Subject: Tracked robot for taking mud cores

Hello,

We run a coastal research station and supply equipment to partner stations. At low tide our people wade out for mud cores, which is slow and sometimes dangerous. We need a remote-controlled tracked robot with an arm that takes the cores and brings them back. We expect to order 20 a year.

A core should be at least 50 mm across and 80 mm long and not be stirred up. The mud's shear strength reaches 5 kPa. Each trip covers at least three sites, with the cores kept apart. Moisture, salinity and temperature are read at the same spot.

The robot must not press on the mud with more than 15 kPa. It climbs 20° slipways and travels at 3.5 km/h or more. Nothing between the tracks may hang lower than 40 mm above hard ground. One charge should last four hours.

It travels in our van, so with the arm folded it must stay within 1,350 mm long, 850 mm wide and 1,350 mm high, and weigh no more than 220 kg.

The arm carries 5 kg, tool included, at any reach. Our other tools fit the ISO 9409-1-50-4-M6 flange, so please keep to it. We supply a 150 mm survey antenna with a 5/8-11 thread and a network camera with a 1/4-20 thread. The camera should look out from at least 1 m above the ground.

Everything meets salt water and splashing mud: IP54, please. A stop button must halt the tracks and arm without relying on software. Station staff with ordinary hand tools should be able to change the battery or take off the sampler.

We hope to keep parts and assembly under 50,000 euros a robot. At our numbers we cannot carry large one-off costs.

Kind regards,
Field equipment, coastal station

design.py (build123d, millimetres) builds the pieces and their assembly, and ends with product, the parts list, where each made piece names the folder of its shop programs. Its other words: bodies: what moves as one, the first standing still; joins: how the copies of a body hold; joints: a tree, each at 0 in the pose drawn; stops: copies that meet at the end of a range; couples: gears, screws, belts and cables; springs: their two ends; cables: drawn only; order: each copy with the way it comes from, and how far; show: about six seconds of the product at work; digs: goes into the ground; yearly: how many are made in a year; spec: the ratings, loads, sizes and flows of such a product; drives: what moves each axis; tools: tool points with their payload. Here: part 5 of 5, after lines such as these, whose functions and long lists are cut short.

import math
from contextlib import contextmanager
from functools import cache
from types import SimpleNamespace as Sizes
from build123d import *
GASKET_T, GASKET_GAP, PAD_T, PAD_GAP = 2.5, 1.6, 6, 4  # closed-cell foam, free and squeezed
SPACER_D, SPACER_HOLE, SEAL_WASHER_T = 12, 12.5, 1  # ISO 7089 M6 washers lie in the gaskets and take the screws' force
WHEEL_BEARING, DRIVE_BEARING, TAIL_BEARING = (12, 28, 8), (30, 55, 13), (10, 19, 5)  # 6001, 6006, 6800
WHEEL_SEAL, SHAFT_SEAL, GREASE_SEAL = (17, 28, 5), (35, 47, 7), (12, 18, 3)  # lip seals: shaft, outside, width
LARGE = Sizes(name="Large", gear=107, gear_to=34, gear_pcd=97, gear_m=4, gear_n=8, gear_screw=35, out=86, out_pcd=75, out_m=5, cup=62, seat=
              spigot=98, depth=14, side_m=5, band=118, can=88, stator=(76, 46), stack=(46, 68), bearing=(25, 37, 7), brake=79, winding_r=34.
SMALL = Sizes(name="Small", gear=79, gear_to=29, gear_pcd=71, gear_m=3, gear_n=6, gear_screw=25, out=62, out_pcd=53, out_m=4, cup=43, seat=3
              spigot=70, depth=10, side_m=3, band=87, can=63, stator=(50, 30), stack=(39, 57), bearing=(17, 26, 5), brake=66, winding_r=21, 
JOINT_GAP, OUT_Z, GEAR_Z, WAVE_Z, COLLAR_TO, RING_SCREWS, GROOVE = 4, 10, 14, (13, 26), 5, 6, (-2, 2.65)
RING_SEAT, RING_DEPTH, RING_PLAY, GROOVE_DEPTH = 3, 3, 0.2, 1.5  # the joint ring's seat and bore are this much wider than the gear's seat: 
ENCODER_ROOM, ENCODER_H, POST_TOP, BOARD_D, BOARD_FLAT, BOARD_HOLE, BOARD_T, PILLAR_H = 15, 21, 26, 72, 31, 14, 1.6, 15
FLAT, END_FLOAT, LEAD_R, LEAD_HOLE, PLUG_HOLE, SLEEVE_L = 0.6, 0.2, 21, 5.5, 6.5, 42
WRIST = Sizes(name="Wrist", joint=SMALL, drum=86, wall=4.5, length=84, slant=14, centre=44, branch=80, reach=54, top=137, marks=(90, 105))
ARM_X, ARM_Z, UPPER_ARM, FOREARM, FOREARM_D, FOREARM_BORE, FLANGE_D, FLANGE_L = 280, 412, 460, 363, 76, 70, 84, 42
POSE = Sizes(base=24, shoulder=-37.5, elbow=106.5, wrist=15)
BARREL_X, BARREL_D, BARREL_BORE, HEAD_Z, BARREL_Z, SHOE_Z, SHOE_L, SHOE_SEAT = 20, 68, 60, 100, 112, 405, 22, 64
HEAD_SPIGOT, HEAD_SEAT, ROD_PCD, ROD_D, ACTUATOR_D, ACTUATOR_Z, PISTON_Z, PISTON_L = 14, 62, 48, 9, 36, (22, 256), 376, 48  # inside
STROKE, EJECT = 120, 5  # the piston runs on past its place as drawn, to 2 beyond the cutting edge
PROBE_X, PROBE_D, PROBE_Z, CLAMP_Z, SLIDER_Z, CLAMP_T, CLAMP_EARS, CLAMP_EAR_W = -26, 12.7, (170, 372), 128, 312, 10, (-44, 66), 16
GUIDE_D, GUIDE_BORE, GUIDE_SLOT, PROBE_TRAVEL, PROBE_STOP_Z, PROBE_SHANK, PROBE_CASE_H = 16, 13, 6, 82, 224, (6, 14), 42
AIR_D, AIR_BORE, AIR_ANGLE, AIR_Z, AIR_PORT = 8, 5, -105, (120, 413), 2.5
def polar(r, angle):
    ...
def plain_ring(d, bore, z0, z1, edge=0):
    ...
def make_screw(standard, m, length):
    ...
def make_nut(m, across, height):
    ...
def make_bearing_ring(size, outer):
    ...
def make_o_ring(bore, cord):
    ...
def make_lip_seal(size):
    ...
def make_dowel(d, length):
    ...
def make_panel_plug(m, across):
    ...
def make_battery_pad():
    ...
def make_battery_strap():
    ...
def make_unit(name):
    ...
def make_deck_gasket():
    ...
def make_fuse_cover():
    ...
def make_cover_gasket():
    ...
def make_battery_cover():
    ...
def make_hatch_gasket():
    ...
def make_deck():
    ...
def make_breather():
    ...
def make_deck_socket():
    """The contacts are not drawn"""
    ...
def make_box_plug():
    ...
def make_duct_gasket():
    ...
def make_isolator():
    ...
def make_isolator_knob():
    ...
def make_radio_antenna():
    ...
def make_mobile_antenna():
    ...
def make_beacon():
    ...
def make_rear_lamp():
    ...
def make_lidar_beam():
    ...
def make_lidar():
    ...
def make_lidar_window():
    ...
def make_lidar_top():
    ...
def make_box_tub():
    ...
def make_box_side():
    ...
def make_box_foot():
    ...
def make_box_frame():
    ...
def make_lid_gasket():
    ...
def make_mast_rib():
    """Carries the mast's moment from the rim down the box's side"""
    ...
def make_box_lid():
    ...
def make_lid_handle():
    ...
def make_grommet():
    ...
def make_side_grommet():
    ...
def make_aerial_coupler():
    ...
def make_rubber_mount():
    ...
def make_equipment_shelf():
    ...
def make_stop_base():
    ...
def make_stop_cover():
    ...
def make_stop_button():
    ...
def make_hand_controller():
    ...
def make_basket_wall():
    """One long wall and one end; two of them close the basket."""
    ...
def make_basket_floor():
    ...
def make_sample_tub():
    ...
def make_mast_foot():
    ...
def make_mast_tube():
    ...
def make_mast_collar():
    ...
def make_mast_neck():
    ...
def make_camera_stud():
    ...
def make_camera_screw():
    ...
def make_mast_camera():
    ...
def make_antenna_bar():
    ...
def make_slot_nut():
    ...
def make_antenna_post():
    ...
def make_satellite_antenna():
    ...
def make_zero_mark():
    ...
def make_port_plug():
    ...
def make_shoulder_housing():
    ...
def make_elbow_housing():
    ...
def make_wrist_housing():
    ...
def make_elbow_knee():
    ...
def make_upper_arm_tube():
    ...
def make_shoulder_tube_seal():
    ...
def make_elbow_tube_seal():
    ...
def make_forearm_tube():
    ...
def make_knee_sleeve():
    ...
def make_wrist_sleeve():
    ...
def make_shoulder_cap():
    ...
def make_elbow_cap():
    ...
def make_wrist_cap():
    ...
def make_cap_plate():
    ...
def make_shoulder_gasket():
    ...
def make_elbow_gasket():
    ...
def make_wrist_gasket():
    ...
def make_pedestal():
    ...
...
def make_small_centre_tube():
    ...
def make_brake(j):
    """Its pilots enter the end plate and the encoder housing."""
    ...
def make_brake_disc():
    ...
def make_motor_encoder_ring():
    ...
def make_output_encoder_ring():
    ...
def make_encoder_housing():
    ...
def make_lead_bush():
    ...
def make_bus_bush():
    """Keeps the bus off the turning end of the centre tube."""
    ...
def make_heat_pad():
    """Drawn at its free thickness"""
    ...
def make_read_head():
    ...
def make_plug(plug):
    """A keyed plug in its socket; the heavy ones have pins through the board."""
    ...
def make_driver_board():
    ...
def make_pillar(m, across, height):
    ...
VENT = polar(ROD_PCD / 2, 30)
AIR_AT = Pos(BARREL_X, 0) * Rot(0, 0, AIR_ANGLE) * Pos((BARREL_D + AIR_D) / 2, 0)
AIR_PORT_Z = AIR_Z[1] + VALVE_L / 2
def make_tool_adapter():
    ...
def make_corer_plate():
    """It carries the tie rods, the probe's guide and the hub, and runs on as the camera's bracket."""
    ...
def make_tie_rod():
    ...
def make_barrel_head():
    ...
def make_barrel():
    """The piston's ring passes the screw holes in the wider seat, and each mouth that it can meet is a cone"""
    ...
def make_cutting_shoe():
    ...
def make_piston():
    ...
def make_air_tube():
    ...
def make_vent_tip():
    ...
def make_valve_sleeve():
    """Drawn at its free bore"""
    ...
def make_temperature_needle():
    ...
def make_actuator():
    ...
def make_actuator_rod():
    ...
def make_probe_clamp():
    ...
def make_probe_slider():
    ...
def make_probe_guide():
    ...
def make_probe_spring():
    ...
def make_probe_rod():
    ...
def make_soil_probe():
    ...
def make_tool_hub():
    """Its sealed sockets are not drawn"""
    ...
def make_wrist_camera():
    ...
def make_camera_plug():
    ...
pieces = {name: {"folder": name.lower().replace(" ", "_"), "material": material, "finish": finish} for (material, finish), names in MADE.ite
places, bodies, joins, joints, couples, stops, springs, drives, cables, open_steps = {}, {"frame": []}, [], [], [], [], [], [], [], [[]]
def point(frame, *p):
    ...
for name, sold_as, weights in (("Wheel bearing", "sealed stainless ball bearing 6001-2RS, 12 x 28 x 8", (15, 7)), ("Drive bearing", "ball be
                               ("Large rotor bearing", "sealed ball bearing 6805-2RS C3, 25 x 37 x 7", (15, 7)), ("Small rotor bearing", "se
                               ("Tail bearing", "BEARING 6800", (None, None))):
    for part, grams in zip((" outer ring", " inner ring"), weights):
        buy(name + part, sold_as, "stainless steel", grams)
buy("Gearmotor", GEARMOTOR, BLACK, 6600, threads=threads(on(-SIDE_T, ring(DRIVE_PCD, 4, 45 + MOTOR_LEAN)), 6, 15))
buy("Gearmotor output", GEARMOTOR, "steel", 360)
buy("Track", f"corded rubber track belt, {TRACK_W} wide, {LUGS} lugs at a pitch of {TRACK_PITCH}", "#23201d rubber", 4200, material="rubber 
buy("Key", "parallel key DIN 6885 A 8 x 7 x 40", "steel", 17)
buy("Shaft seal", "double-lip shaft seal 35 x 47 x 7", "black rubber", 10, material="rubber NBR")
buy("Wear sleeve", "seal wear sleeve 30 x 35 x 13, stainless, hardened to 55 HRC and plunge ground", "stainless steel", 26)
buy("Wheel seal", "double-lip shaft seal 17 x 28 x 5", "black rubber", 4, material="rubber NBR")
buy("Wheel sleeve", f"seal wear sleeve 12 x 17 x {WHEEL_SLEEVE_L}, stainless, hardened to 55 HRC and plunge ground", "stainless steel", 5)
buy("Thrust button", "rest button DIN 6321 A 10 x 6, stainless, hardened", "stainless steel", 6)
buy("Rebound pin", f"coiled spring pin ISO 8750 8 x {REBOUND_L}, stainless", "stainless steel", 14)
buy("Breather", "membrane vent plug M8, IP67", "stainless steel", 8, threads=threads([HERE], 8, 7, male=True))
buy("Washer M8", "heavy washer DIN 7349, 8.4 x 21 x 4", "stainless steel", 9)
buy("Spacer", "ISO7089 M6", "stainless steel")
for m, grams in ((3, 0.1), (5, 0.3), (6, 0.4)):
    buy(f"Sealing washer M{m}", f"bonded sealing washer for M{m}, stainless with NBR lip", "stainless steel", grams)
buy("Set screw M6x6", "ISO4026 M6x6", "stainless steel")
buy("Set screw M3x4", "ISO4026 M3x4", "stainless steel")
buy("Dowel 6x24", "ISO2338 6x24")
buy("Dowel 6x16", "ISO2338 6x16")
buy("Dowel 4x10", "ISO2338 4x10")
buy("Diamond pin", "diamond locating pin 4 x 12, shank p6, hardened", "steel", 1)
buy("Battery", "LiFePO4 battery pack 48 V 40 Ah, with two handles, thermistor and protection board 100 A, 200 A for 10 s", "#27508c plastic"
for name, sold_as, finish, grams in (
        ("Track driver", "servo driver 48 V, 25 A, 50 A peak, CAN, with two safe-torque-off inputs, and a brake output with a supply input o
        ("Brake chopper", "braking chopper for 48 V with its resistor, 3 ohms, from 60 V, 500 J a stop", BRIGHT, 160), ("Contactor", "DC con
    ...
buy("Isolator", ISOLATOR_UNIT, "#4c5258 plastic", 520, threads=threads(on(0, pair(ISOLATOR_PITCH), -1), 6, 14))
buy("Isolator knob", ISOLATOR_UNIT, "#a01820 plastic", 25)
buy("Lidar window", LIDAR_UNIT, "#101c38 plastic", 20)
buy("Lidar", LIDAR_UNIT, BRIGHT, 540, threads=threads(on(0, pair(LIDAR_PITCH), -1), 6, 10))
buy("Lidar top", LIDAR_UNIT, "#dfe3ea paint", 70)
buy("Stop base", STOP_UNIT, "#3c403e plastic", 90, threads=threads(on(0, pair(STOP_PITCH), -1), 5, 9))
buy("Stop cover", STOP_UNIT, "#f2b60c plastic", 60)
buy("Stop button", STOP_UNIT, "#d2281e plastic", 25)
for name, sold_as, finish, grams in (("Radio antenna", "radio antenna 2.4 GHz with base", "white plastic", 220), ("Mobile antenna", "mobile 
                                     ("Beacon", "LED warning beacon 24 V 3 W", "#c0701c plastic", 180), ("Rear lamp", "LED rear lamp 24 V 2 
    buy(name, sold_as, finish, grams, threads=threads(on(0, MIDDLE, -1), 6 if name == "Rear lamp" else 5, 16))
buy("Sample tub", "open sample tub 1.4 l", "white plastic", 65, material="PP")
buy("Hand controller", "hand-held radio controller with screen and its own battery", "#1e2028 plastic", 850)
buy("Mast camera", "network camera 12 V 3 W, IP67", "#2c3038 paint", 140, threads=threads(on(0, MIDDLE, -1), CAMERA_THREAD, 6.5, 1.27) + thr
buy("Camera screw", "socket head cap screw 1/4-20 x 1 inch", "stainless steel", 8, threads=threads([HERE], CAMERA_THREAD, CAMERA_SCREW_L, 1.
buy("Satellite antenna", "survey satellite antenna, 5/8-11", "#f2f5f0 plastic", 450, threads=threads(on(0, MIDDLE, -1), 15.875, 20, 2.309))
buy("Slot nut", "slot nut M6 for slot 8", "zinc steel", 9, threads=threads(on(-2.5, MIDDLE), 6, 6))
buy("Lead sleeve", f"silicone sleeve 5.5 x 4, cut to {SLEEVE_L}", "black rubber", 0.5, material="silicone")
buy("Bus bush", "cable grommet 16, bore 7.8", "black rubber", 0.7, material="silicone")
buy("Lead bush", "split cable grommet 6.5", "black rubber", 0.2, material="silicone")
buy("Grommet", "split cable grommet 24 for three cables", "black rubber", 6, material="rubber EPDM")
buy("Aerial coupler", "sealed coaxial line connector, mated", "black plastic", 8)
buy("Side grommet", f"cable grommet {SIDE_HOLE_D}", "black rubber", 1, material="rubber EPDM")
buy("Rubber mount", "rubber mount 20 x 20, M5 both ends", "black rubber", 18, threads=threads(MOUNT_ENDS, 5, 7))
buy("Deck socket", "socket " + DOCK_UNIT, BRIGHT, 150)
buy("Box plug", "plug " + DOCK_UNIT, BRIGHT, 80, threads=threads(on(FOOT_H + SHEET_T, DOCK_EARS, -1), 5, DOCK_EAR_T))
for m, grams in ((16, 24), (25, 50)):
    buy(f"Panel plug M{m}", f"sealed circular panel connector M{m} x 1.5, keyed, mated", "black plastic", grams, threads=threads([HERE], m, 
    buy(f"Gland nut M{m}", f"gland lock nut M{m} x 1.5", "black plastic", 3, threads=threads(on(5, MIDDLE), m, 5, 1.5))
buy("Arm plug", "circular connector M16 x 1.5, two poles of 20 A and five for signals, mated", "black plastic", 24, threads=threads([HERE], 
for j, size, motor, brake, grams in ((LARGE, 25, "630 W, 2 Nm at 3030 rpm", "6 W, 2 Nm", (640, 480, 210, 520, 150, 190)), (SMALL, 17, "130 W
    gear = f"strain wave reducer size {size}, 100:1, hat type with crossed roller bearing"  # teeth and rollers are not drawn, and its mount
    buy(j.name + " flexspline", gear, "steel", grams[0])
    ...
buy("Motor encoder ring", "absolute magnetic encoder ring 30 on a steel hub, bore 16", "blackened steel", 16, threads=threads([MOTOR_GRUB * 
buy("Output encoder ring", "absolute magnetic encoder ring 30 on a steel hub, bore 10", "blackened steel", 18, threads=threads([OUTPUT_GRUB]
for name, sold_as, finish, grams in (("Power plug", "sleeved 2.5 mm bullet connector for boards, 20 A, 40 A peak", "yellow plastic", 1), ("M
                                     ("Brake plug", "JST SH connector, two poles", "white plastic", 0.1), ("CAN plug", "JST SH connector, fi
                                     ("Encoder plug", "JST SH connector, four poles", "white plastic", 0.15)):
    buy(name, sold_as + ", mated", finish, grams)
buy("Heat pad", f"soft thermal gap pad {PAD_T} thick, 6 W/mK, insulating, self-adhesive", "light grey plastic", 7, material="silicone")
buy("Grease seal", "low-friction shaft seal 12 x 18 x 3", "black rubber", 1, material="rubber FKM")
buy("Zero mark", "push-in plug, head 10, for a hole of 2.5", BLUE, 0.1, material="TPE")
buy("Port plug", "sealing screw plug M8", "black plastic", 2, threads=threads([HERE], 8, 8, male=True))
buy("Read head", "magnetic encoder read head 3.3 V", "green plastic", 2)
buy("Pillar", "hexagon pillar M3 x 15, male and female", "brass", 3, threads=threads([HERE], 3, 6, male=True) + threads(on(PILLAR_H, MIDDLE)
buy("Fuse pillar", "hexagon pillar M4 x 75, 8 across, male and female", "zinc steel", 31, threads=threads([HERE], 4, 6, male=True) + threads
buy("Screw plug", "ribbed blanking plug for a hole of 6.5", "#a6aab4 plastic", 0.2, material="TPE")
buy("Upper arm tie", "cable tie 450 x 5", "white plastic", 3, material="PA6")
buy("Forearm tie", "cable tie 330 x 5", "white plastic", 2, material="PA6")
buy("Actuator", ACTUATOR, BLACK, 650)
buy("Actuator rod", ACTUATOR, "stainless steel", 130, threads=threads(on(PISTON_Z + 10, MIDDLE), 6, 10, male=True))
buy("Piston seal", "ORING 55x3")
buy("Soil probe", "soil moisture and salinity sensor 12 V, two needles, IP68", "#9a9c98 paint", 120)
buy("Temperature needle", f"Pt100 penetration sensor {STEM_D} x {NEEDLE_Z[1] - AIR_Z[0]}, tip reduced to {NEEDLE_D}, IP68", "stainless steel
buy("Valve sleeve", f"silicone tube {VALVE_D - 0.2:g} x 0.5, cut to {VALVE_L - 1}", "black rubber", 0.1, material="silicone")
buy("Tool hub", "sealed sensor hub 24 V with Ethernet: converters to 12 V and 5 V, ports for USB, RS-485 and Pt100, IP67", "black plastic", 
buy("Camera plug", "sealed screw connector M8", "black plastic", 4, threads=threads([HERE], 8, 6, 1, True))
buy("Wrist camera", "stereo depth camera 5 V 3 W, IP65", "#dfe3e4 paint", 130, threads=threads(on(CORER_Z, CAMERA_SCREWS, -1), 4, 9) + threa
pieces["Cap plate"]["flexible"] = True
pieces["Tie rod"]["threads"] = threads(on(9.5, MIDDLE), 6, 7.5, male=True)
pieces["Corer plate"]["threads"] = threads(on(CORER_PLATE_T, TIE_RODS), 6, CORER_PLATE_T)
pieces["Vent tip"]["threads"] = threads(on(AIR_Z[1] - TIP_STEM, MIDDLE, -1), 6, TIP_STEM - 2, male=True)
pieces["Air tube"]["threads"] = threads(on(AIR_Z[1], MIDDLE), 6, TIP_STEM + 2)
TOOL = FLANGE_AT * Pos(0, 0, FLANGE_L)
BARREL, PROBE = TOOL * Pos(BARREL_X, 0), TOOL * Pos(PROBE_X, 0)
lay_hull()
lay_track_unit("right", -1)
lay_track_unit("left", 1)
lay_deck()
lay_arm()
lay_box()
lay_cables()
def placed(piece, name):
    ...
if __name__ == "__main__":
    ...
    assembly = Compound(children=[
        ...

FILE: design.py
        *placed(make_battery_strap(), "Battery strap"),  # Battery strap
        *placed(make_battery_pad(), "Battery pad"),  # Battery pad
        *placed(make_screw("ISO4762", 6, 8), "Cap screw M6x8"),  # Cap screw M6x8
        *placed(make_deck_gasket(), "Deck gasket"),  # Deck gasket
        *placed(plain_ring(SPACER_D, 6.4, 0, GASKET_GAP), "Spacer"),  # Spacer
        *placed(make_deck(), "Deck"),  # Deck
        *placed(make_box_foot(), "Box foot"),  # Box foot
        *placed(make_radio_antenna(), "Radio antenna"),  # Radio antenna
        *placed(make_mobile_antenna(), "Mobile antenna"),  # Mobile antenna
        *placed(make_beacon(), "Beacon"),  # Beacon
        *placed(make_isolator(), "Isolator"),  # Isolator
        *placed(make_isolator_knob(), "Isolator knob"),  # Isolator knob
        *placed(make_breather(), "Breather"),  # Breather
        *placed(make_deck_socket(), "Deck socket"),  # Deck socket
        *placed(make_hatch_gasket(), "Hatch gasket"),  # Hatch gasket
        *placed(make_battery_cover(), "Battery cover"),  # Battery cover
        *placed(make_screw("ISO7380", 6, 14), "Button screw M6x14"),  # Button screw M6x14
        *placed(make_cover_gasket(), "Cover gasket"),  # Cover gasket
        *placed(make_fuse_cover(), "Fuse cover"),  # Fuse cover
        *placed(make_screw("ISO7380", 5, 10), "Button screw M5x10"),  # Button screw M5x10
        *placed(make_lidar_beam(), "Lidar beam"),  # Lidar beam
        *placed(make_lidar(), "Lidar"),  # Lidar
        *placed(make_lidar_window(), "Lidar window"),  # Lidar window
        *placed(make_lidar_top(), "Lidar top"),  # Lidar top
        *placed(make_screw("ISO7380", 6, 12), "Button screw M6x12"),  # Button screw M6x12
        *placed(make_pedestal(), "Pedestal"),  # Pedestal
        *placed(make_screw("ISO4762", 8, 25), "Cap screw M8x25"),  # Cap screw M8x25
        *placed(make_dowel(6, 24), "Dowel 6x24"),  # Dowel 6x24
        *placed(make_arm_foot(), "Arm foot"),  # Arm foot
        *placed(make_panel_plug(16, 19), "Arm plug"),  # Arm plug
        *placed(make_shoulder_housing(), "Shoulder housing"),  # Shoulder housing
        *placed(make_large_motor_can(), "Large motor can"),  # Large motor can
        *placed(make_bearing_ring(LARGE.bearing, outer=True), "Large rotor bearing outer ring"),  # Large rotor bearing outer ring
        *placed(make_bearing_ring(LARGE.bearing, outer=False), "Large rotor bearing inner ring"),  # Large rotor bearing inner ring
        *placed(make_stator(LARGE), "Large stator"),  # Large stator
        *placed(make_large_rotor_shaft(), "Large rotor shaft"),  # Large rotor shaft
        *placed(make_rotor(LARGE), "Large rotor"),  # Large rotor
        *placed(make_large_end_plate(), "Large end plate"),  # Large end plate
        *placed(make_screw("ISO4762", 3, 16), "Cap screw M3x16"),  # Cap screw M3x16
        *placed(make_brake(LARGE), "Large brake"),  # Large brake
        *placed(make_brake_disc(), "Large brake disc"),  # Large brake disc
        *placed(make_motor_encoder_ring(), "Motor encoder ring"),  # Motor encoder ring
        *placed(make_screw("ISO4026", 3, 4), "Set screw M3x4"),  # Set screw M3x4
        *placed(make_flexspline(LARGE), "Large flexspline"),  # Large flexspline
        *placed(make_circular_spline(LARGE), "Large circular spline"),  # Large circular spline
        *placed(make_wave_generator(LARGE), "Large wave generator"),  # Large wave generator
        *placed(make_screw("ISO4762", 4, 35), "Gear screw M4x35"),  # Gear screw M4x35
        *placed(make_large_joint_ring(), "Large joint ring"),  # Large joint ring
        *placed(make_lip_seal(GREASE_SEAL), "Grease seal"),  # Grease seal
        *placed(make_zero_mark(), "Zero mark"),  # Zero mark
        *placed(make_large_flange(), "Large flange"),  # Large flange
        *placed(make_large_centre_tube(), "Large centre tube"),  # Large centre tube
        *placed(make_diamond_pin(), "Diamond pin"),  # Diamond pin
        *placed(make_dowel(4, 10), "Dowel 4x10"),  # Dowel 4x10
        *placed(make_o_ring(LARGE.gear - 2 * GROOVE_DEPTH, 2), "Large O ring"),  # Large O ring
        *placed(make_screw("ISO4762", 5, 16), "Gear screw M5x16"),  # Gear screw M5x16
        *placed(make_output_encoder_ring(), "Output encoder ring"),  # Output encoder ring
        *placed(make_encoder_housing(), "Encoder housing"),  # Encoder housing
        *placed(make_bearing_ring(TAIL_BEARING, outer=True), "Tail bearing outer ring"),  # Tail bearing outer ring
        *placed(make_bearing_ring(TAIL_BEARING, outer=False), "Tail bearing inner ring"),  # Tail bearing inner ring
        *placed(make_read_head(), "Read head"),  # Read head
        *placed(make_lead_bush(), "Lead bush"),  # Lead bush
        *placed(make_bus_bush(), "Bus bush"),  # Bus bush
        *placed(make_screw("ISO4762", 3, 40), "Cap screw M3x40"),  # Cap screw M3x40
        *placed(plain_ring(LEAD_HOLE, 4, 0, SLEEVE_L), "Lead sleeve"),  # Lead sleeve
        *placed(make_heat_pad(), "Heat pad"),  # Heat pad
        *placed(make_driver_board(), "Driver board"),  # Driver board
        *placed(make_plug("Power plug"), "Power plug"),  # Power plug
        *placed(make_plug("CAN plug"), "CAN plug"),  # CAN plug
        *placed(make_plug("Motor plug"), "Motor plug"),  # Motor plug
        *placed(make_plug("Brake plug"), "Brake plug"),  # Brake plug
        *placed(make_plug("Encoder plug"), "Encoder plug"),  # Encoder plug
        *placed(make_pillar(3, 5.5, PILLAR_H), "Pillar"),  # Pillar
        *placed(make_shoulder_gasket(), "Shoulder gasket"),  # Shoulder gasket
        *placed(make_shoulder_cap(), "Shoulder cap"),  # Shoulder cap
        *placed(plain_ring(6, 3.1, 0, SEAL_WASHER_T), "Sealing washer M3"),  # Sealing washer M3
        *placed(make_screw("ISO7380", 3, 10), "Button screw M3x10"),  # Button screw M3x10
        *placed(make_cap_plate(), "Cap plate"),  # Cap plate
        *placed(make_screw("ISO10642", 5, 20), "Sunk screw M5x20"),  # Sunk screw M5x20
        *placed(make_shoulder_tube_seal(), "Shoulder tube seal"),  # Shoulder tube seal
        *placed(make_upper_arm_tube(), "Upper arm tube"),  # Upper arm tube
        *placed(make_elbow_tube_seal(), "Elbow tube seal"),  # Elbow tube seal
        *placed(make_elbow_housing(), "Elbow housing"),  # Elbow housing
        *placed(make_elbow_gasket(), "Elbow gasket"),  # Elbow gasket
        *placed(make_elbow_cap(), "Elbow cap"),  # Elbow cap
        *placed(make_screw("ISO10642", 5, 12), "Sunk screw M5x12"),  # Sunk screw M5x12
        *placed(make_elbow_knee(), "Elbow knee"),  # Elbow knee
        *placed(make_screw("ISO10642", 5, 16), "Sunk screw M5x16"),  # Sunk screw M5x16
        *placed(make_forearm_tube(), "Forearm tube"),  # Forearm tube
        *placed(make_knee_sleeve(), "Knee sleeve"),  # Knee sleeve
        *placed(make_wrist_sleeve(), "Wrist sleeve"),  # Wrist sleeve
        *placed(make_wrist_housing(), "Wrist housing"),  # Wrist housing
        *placed(make_small_motor_can(), "Small motor can"),  # Small motor can
        *placed(make_bearing_ring(SMALL.bearing, outer=True), "Small rotor bearing outer ring"),  # Small rotor bearing outer ring
        *placed(make_bearing_ring(SMALL.bearing, outer=False), "Small rotor bearing inner ring"),  # Small rotor bearing inner ring
        *placed(make_stator(SMALL), "Small stator"),  # Small stator
        *placed(make_small_rotor_shaft(), "Small rotor shaft"),  # Small rotor shaft
        *placed(make_rotor(SMALL), "Small rotor"),  # Small rotor
        *placed(make_small_end_plate(), "Small end plate"),  # Small end plate
        *placed(make_brake(SMALL), "Small brake"),  # Small brake
        *placed(make_brake_disc(), "Small brake disc"),  # Small brake disc
        *placed(make_flexspline(SMALL), "Small flexspline"),  # Small flexspline
        *placed(make_circular_spline(SMALL), "Small circular spline"),  # Small circular spline
        *placed(make_wave_generator(SMALL), "Small wave generator"),  # Small wave generator
        *placed(make_screw("ISO4762", 3, 25), "Gear screw M3x25"),  # Gear screw M3x25
        *placed(make_small_joint_ring(), "Small joint ring"),  # Small joint ring
        *placed(make_small_flange(), "Small flange"),  # Small flange
        *placed(make_small_centre_tube(), "Small centre tube"),  # Small centre tube
        *placed(make_o_ring(SMALL.gear - 2 * GROOVE_DEPTH, 2), "Small O ring"),  # Small O ring
        *placed(make_screw("ISO4762", 4, 16), "Gear screw M4x16"),  # Gear screw M4x16
        *placed(make_screw("ISO4762", 3, 45), "Cap screw M3x45"),  # Cap screw M3x45
        *placed(make_wrist_gasket(), "Wrist gasket"),  # Wrist gasket
        *placed(make_wrist_cap(), "Wrist cap"),  # Wrist cap
        *placed(plain_ring(6.8, 0, 0, 4, 0.3), "Screw plug"),  # Screw plug
        *placed(make_screw("ISO10642", 3, 12), "Sunk screw M3x12"),  # Sunk screw M3x12
        *placed(make_tool_flange(), "Tool flange"),  # Tool flange
        *placed(make_port_plug(), "Port plug"),  # Port plug
        *placed(make_dowel(6, 16), "Dowel 6x16"),  # Dowel 6x16
        *placed(make_tool_adapter(), "Tool adapter"),  # Tool adapter
        *placed(make_corer_plate(), "Corer plate"),  # Corer plate
        *placed(make_screw("ISO4762", 5, 20), "Cap screw M5x20"),  # Cap screw M5x20
        *placed(make_tie_rod(), "Tie rod"),  # Tie rod
        *placed(make_screw("ISO4762", 4, 16), "Cap screw M4x16"),  # Cap screw M4x16
        *placed(make_wrist_camera(), "Wrist camera"),  # Wrist camera
        *placed(make_tool_hub(), "Tool hub"),  # Tool hub
        *placed(make_camera_plug(), "Camera plug"),  # Camera plug
        *placed(make_barrel_head(), "Barrel head"),  # Barrel head
        *placed(make_actuator(), "Actuator"),  # Actuator
        *placed(make_actuator_rod(), "Actuator rod"),  # Actuator rod
        *placed(make_screw("ISO4762", 4, 12), "Cap screw M4x12"),  # Cap screw M4x12
        *placed(make_screw("ISO4762", 6, 35), "Cap screw M6x35"),  # Cap screw M6x35
        *placed(make_piston(), "Piston"),  # Piston
        *placed(make_o_ring(55, 3), "Piston seal"),  # Piston seal
        *placed(make_barrel(), "Barrel"),  # Barrel
        *placed(make_cutting_shoe(), "Cutting shoe"),  # Cutting shoe
        *placed(make_probe_clamp(), "Probe clamp"),  # Probe clamp
        *placed(make_probe_guide(), "Probe guide"),  # Probe guide
        *placed(make_probe_slider(), "Probe slider"),  # Probe slider
        *placed(make_probe_rod(), "Probe rod"),  # Probe rod
        *placed(make_screw("ISO4762", 3, 6), "Cap screw M3x6"),  # Cap screw M3x6
        *placed(make_soil_probe(), "Soil probe"),  # Soil probe
        *placed(make_probe_spring(), "Probe spring"),  # Probe spring
        *placed(make_air_tube(), "Air tube"),  # Air tube
        *placed(make_vent_tip(), "Vent tip"),  # Vent tip
        *placed(make_valve_sleeve(), "Valve sleeve"),  # Valve sleeve
        *placed(make_temperature_needle(), "Temperature needle"),  # Temperature needle
        *placed(make_screw("ISO7380", 4, 10), "Button screw M4x10"),  # Button screw M4x10
        *placed(hose_tie(UPPER_TIE_D), "Upper arm tie"),  # Upper arm tie
        *placed(hose_tie(FOREARM_D), "Forearm tie"),  # Forearm tie
        *placed(make_duct_gasket(), "Duct gasket"),  # Duct gasket
        *placed(make_box_tub(), "Box tub"),  # Box tub
        *placed(make_box_side(), "Box side"),  # Box side
        *placed(make_mast_rib(), "Mast rib"),  # Mast rib
        *placed(make_box_frame(), "Box frame"),  # Box frame
        *placed(make_box_plug(), "Box plug"),  # Box plug
        *placed(make_side_grommet(), "Side grommet"),  # Side grommet
        *placed(make_aerial_coupler(), "Aerial coupler"),  # Aerial coupler
        *placed(make_panel_plug(16, 19), "Panel plug M16"),  # Panel plug M16
        *placed(make_nut(16, 22, 5), "Gland nut M16"),  # Gland nut M16
        *placed(make_panel_plug(25, 30), "Panel plug M25"),  # Panel plug M25
        *placed(make_nut(25, 32, 5), "Gland nut M25"),  # Gland nut M25
        *placed(make_rear_lamp(), "Rear lamp"),  # Rear lamp
        *placed(make_rubber_mount(), "Rubber mount"),  # Rubber mount
        *placed(make_screw("ISO7380", 5, 8), "Button screw M5x8"),  # Button screw M5x8
        *placed(make_equipment_shelf(), "Equipment shelf"),  # Equipment shelf
        *placed(make_unit("Arm controller"), "Arm controller"),  # Arm controller
        *placed(make_unit("Computer"), "Computer"),  # Computer
        *placed(make_unit("Satellite receiver"), "Satellite receiver"),  # Satellite receiver
        *placed(make_unit("Radio"), "Radio"),  # Radio
        *placed(make_unit("Network switch"), "Network switch"),  # Network switch
        *placed(make_unit("Safety relay"), "Safety relay"),  # Safety relay
        *placed(make_screw("ISO7380", 5, 12), "Button screw M5x12"),  # Button screw M5x12
        *placed(make_lid_gasket(), "Lid gasket"),  # Lid gasket
        *placed(make_box_lid(), "Box lid"),  # Box lid
        *placed(make_lid_handle(), "Lid handle"),  # Lid handle
        *placed(make_grommet(), "Grommet"),  # Grommet
        *placed(make_stop_base(), "Stop base"),  # Stop base
        *placed(make_stop_cover(), "Stop cover"),  # Stop cover
        *placed(make_stop_button(), "Stop button"),  # Stop button
        *placed(make_basket_floor(), "Basket floor"),  # Basket floor
        *placed(make_basket_wall(), "Basket wall"),  # Basket wall
        *placed(plain_ring(10, 5.2, 0, SEAL_WASHER_T), "Sealing washer M5"),  # Sealing washer M5
        *placed(make_sample_tub(), "Sample tub"),  # Sample tub
        *placed(make_antenna_bar(), "Antenna bar"),  # Antenna bar
        *placed(make_slot_nut(), "Slot nut"),  # Slot nut
        *placed(make_antenna_post(), "Antenna post"),  # Antenna post
        *placed(make_screw("ISO4762", 6, 16), "Cap screw M6x16"),  # Cap screw M6x16
        *placed(make_satellite_antenna(), "Satellite antenna"),  # Satellite antenna
        *placed(make_screw("ISO7380", 6, 10), "Button screw M6x10"),  # Button screw M6x10
        *placed(make_mast_foot(), "Mast foot"),  # Mast foot
        *placed(make_mast_tube(), "Mast tube"),  # Mast tube
        *placed(make_screw("ISO4026", 6, 6), "Set screw M6x6"),  # Set screw M6x6
        *placed(make_mast_collar(), "Mast collar"),  # Mast collar
        *placed(make_mast_neck(), "Mast neck"),  # Mast neck
        *placed(make_camera_stud(), "Camera stud"),  # Camera stud
        *placed(make_mast_camera(), "Mast camera"),  # Mast camera
        *placed(make_camera_screw(), "Camera screw"),  # Camera screw
        *placed(make_screw("ISO7380", 4, 8), "Button screw M4x8"),  # Button screw M4x8
        *placed(make_hand_controller(), "Hand controller"),  # Hand controller
    ])

def corer_at(base, radius, height, pitch=0, roll=0):
    """The joint moves that bring the cutting shoe to a radius and a height, with the base turned from straight ahead."""
    ahead, down = WRIST.centre + JOINT_GAP + WRIST.reach + BARREL_X, WRIST.centre + JOINT_GAP + FLANGE_L + SHOE_Z + SHOE_L
    wrist = Vector(radius, height - ARM_Z) - Vector(*polar(ahead, pitch)) - Vector(*polar(down, pitch - 90))
    facing = lambda a, b, c: math.degrees(math.acos((a * a + b * b - c * c) / (2 * a * b)))
    upper = math.degrees(math.atan2(wrist.Y, wrist.X)) + facing(UPPER_ARM, wrist.length, FOREARM)
    bent = 180 - facing(UPPER_ARM, FOREARM, wrist.length)
    angles = {"base": base - POSE.base, "shoulder": upper - 90 + POSE.shoulder, "elbow": POSE.elbow - bent, "wrist 1": upper - bent - pitch - POSE.wrist, "wrist 2": roll}
    return {name: round(angle, 1) for name, angle in angles.items()}


# In mud of 5 kPa the barrel asks 100 N for its wall, 20 N for the air tube and 36 N for suction
SITE, CORE_L, OVER_BASKET, OVER_TUB = (-15, 450), 95, (180, 400, 780, 35, -9), (180, 408, 610, 10, -9)
PROBE_LEAD = SHOE_Z + SHOE_L - PROBE_Z[1] - PROBE_CASE_H
product = {
    "name": "Tracked mudflat sampling robot",
    "yearly": 20,
    "pieces": pieces, "bodies": bodies, "joins": joins, "joints": joints, "stops": stops, "couples": couples, "springs": springs, "drives": drives,
    # Rails
    #   48 V, 56 A and 135 A peak: battery > main fuse 100 A > isolator > two contactors in series > both track drivers, on 16 mm2 silicone cores,
    #   as are both feeds of the branch fuses. Each load returns to the minus bar by a lead of its own.
    #   A chopper on the drivers' link takes what the tracks feed back when the battery is full or cut off: 99 J from full speed.
    #   48 V, 15 A and 30 A peak: contactors > slow fuse 15 A > arm controller, on 2 x 4 mm2.
    #   Charging, 10 A on 4 mm2: socket > diode > fuse 15 A > main fuse > battery. It works with the isolator off, and then feeds nothing else;
    #   a plug in the socket breaks the second contactor's coil circuit, so neither tracks nor arm can run.
    #   Two safety rails of regulated 48 V, 1 A together: converter > an output each of the safety relay > arm controller's plugs > the bus's signal cable > every joint.
    #   One feeds the six brakes (0.63 A), the other the boards' controllers and gate drivers (0.13 A). Neither has a path from the motors' bus.
    #   24 V 6 A and 12 V 8 A: isolator > fuse 10 A > converter > computer, whose fused outlets feed switch, radio, receiver, safety relay, lamp and lidar.
    #   The inertial unit is fed along its CAN cable, the mast camera from the switch.
    #   24 V 3 A and Ethernet: arm controller > hose > tool hub, which feeds the actuator with 24 V, the soil probe with 12 V and the wrist camera with 5 V,
    #   reads the temperature needle, and sends their data back to the network switch.
    # Drivers and inputs
    #   Track motors, 18 A and 50 A peak, their brakes and encoders: one track driver each, by a motor cable and an encoder cable.
    #   Each driver has a cable from the safety relay, with both channels of its safe torque off and the 24 V, 0.4 A of its brake.
    #   Joint motors (three PTFE cores of 1 mm2, soldered into their plug after threading), brakes, motor and output encoders: the joint's own driver board, by four plugs.
    #   The boards hang on one bus of 2 x 1.5 mm2 and a signal cable. A large joint takes 15 A at rated torque and full speed, a small one 3 A; the arm controller
    #   shares the bus's 15 A and 30 A peak among them, takes what they feed back in its chopper, and lights the beacon.
    #   The bus runs through the arm plug and the centre tubes; each length is made up on the bench, its plugs pass the tubes, and a plug with 120 ohms ends it in the last joint.
    #   Piston actuator, 24 V 1.3 A, with encoder and position controller built in: one lead from the tool hub. It follows the arm's stroke.
    #   Stop button: two channels to the safety relay, which drops both contactors, and with them the actuator's supply, and starts again only if both
    #   mirror contacts have closed. Its own contacts also cut both safety rails, the track drivers' enables and the track brakes' supply:
    #   all eight bridges go dead and all eight brakes close, whatever firmware does or a moving motor feeds back.
    "cables": cables,
    "order": open_steps[0],
    "tools": [{"on": "Tool flange-1", "at": point(TOOL), "payload_kg": 5}],  # the corer is part of the 5 kg, not carried beside it
    "digs": ["Temperature needle-1", "Vent tip-1", "Valve sleeve-1", "Air tube-1", "Soil probe-1", "Cutting shoe-1", "Barrel-1", "Piston-1"],
    "show": [{"move": {"right track": 720, "left track": 720}, "seconds": 1},
             {"move": {**corer_at(*SITE, 400), "wrist 3": 60}, "seconds": 0.5},
             {"move": corer_at(*SITE, 0), "seconds": 0.6},
             {"move": {**corer_at(*SITE, -CORE_L), "piston": CORE_L, "probe": CORE_L - PROBE_LEAD}, "seconds": 1.2},
             {"move": {**corer_at(*SITE, 0), "probe": 0}, "seconds": 0.4},
             {"move": corer_at(*SITE, 400), "seconds": 0.5},
             {"move": {**corer_at(50, *OVER_BASKET[1:]), "wrist 3": 0}, "seconds": 0.6},
             {"move": corer_at(*OVER_BASKET), "seconds": 0.9},
             {"move": corer_at(*OVER_TUB), "seconds": 0.4},
             {"move": {"piston": -EJECT}, "seconds": 1.2},
             {"move": {**corer_at(*OVER_BASKET), "piston": 0}, "seconds": 0.4},
             {"move": corer_at(50, *OVER_BASKET[1:]), "seconds": 0.8},
             {"move": dict.fromkeys(corer_at(*SITE, 0), 0), "seconds": 0.5}],
    "spec": {"grams": 170000, "volts": 48, "watts": 450, "run_hours": 4, "ip": 54, "mates": [["Tool flange-1", "PCD 50"]],
             "flows": [{"of": "air", "bar": 0, "in": point(BARREL, *VENT, PISTON_Z - 10), "out": point(BARREL, *VENT, HEAD_Z + 2), "bore": 5},  # the room behind the piston breathes
                       {"of": "air", "bar": 0, "in": point(TOOL * AIR_AT, 0, 0, AIR_Z[0] + 2), "out": point(TOOL * AIR_AT, -AIR_BORE / 2, 0, AIR_PORT_Z), "bore": 2}]},  # and so does the hole under the core
}
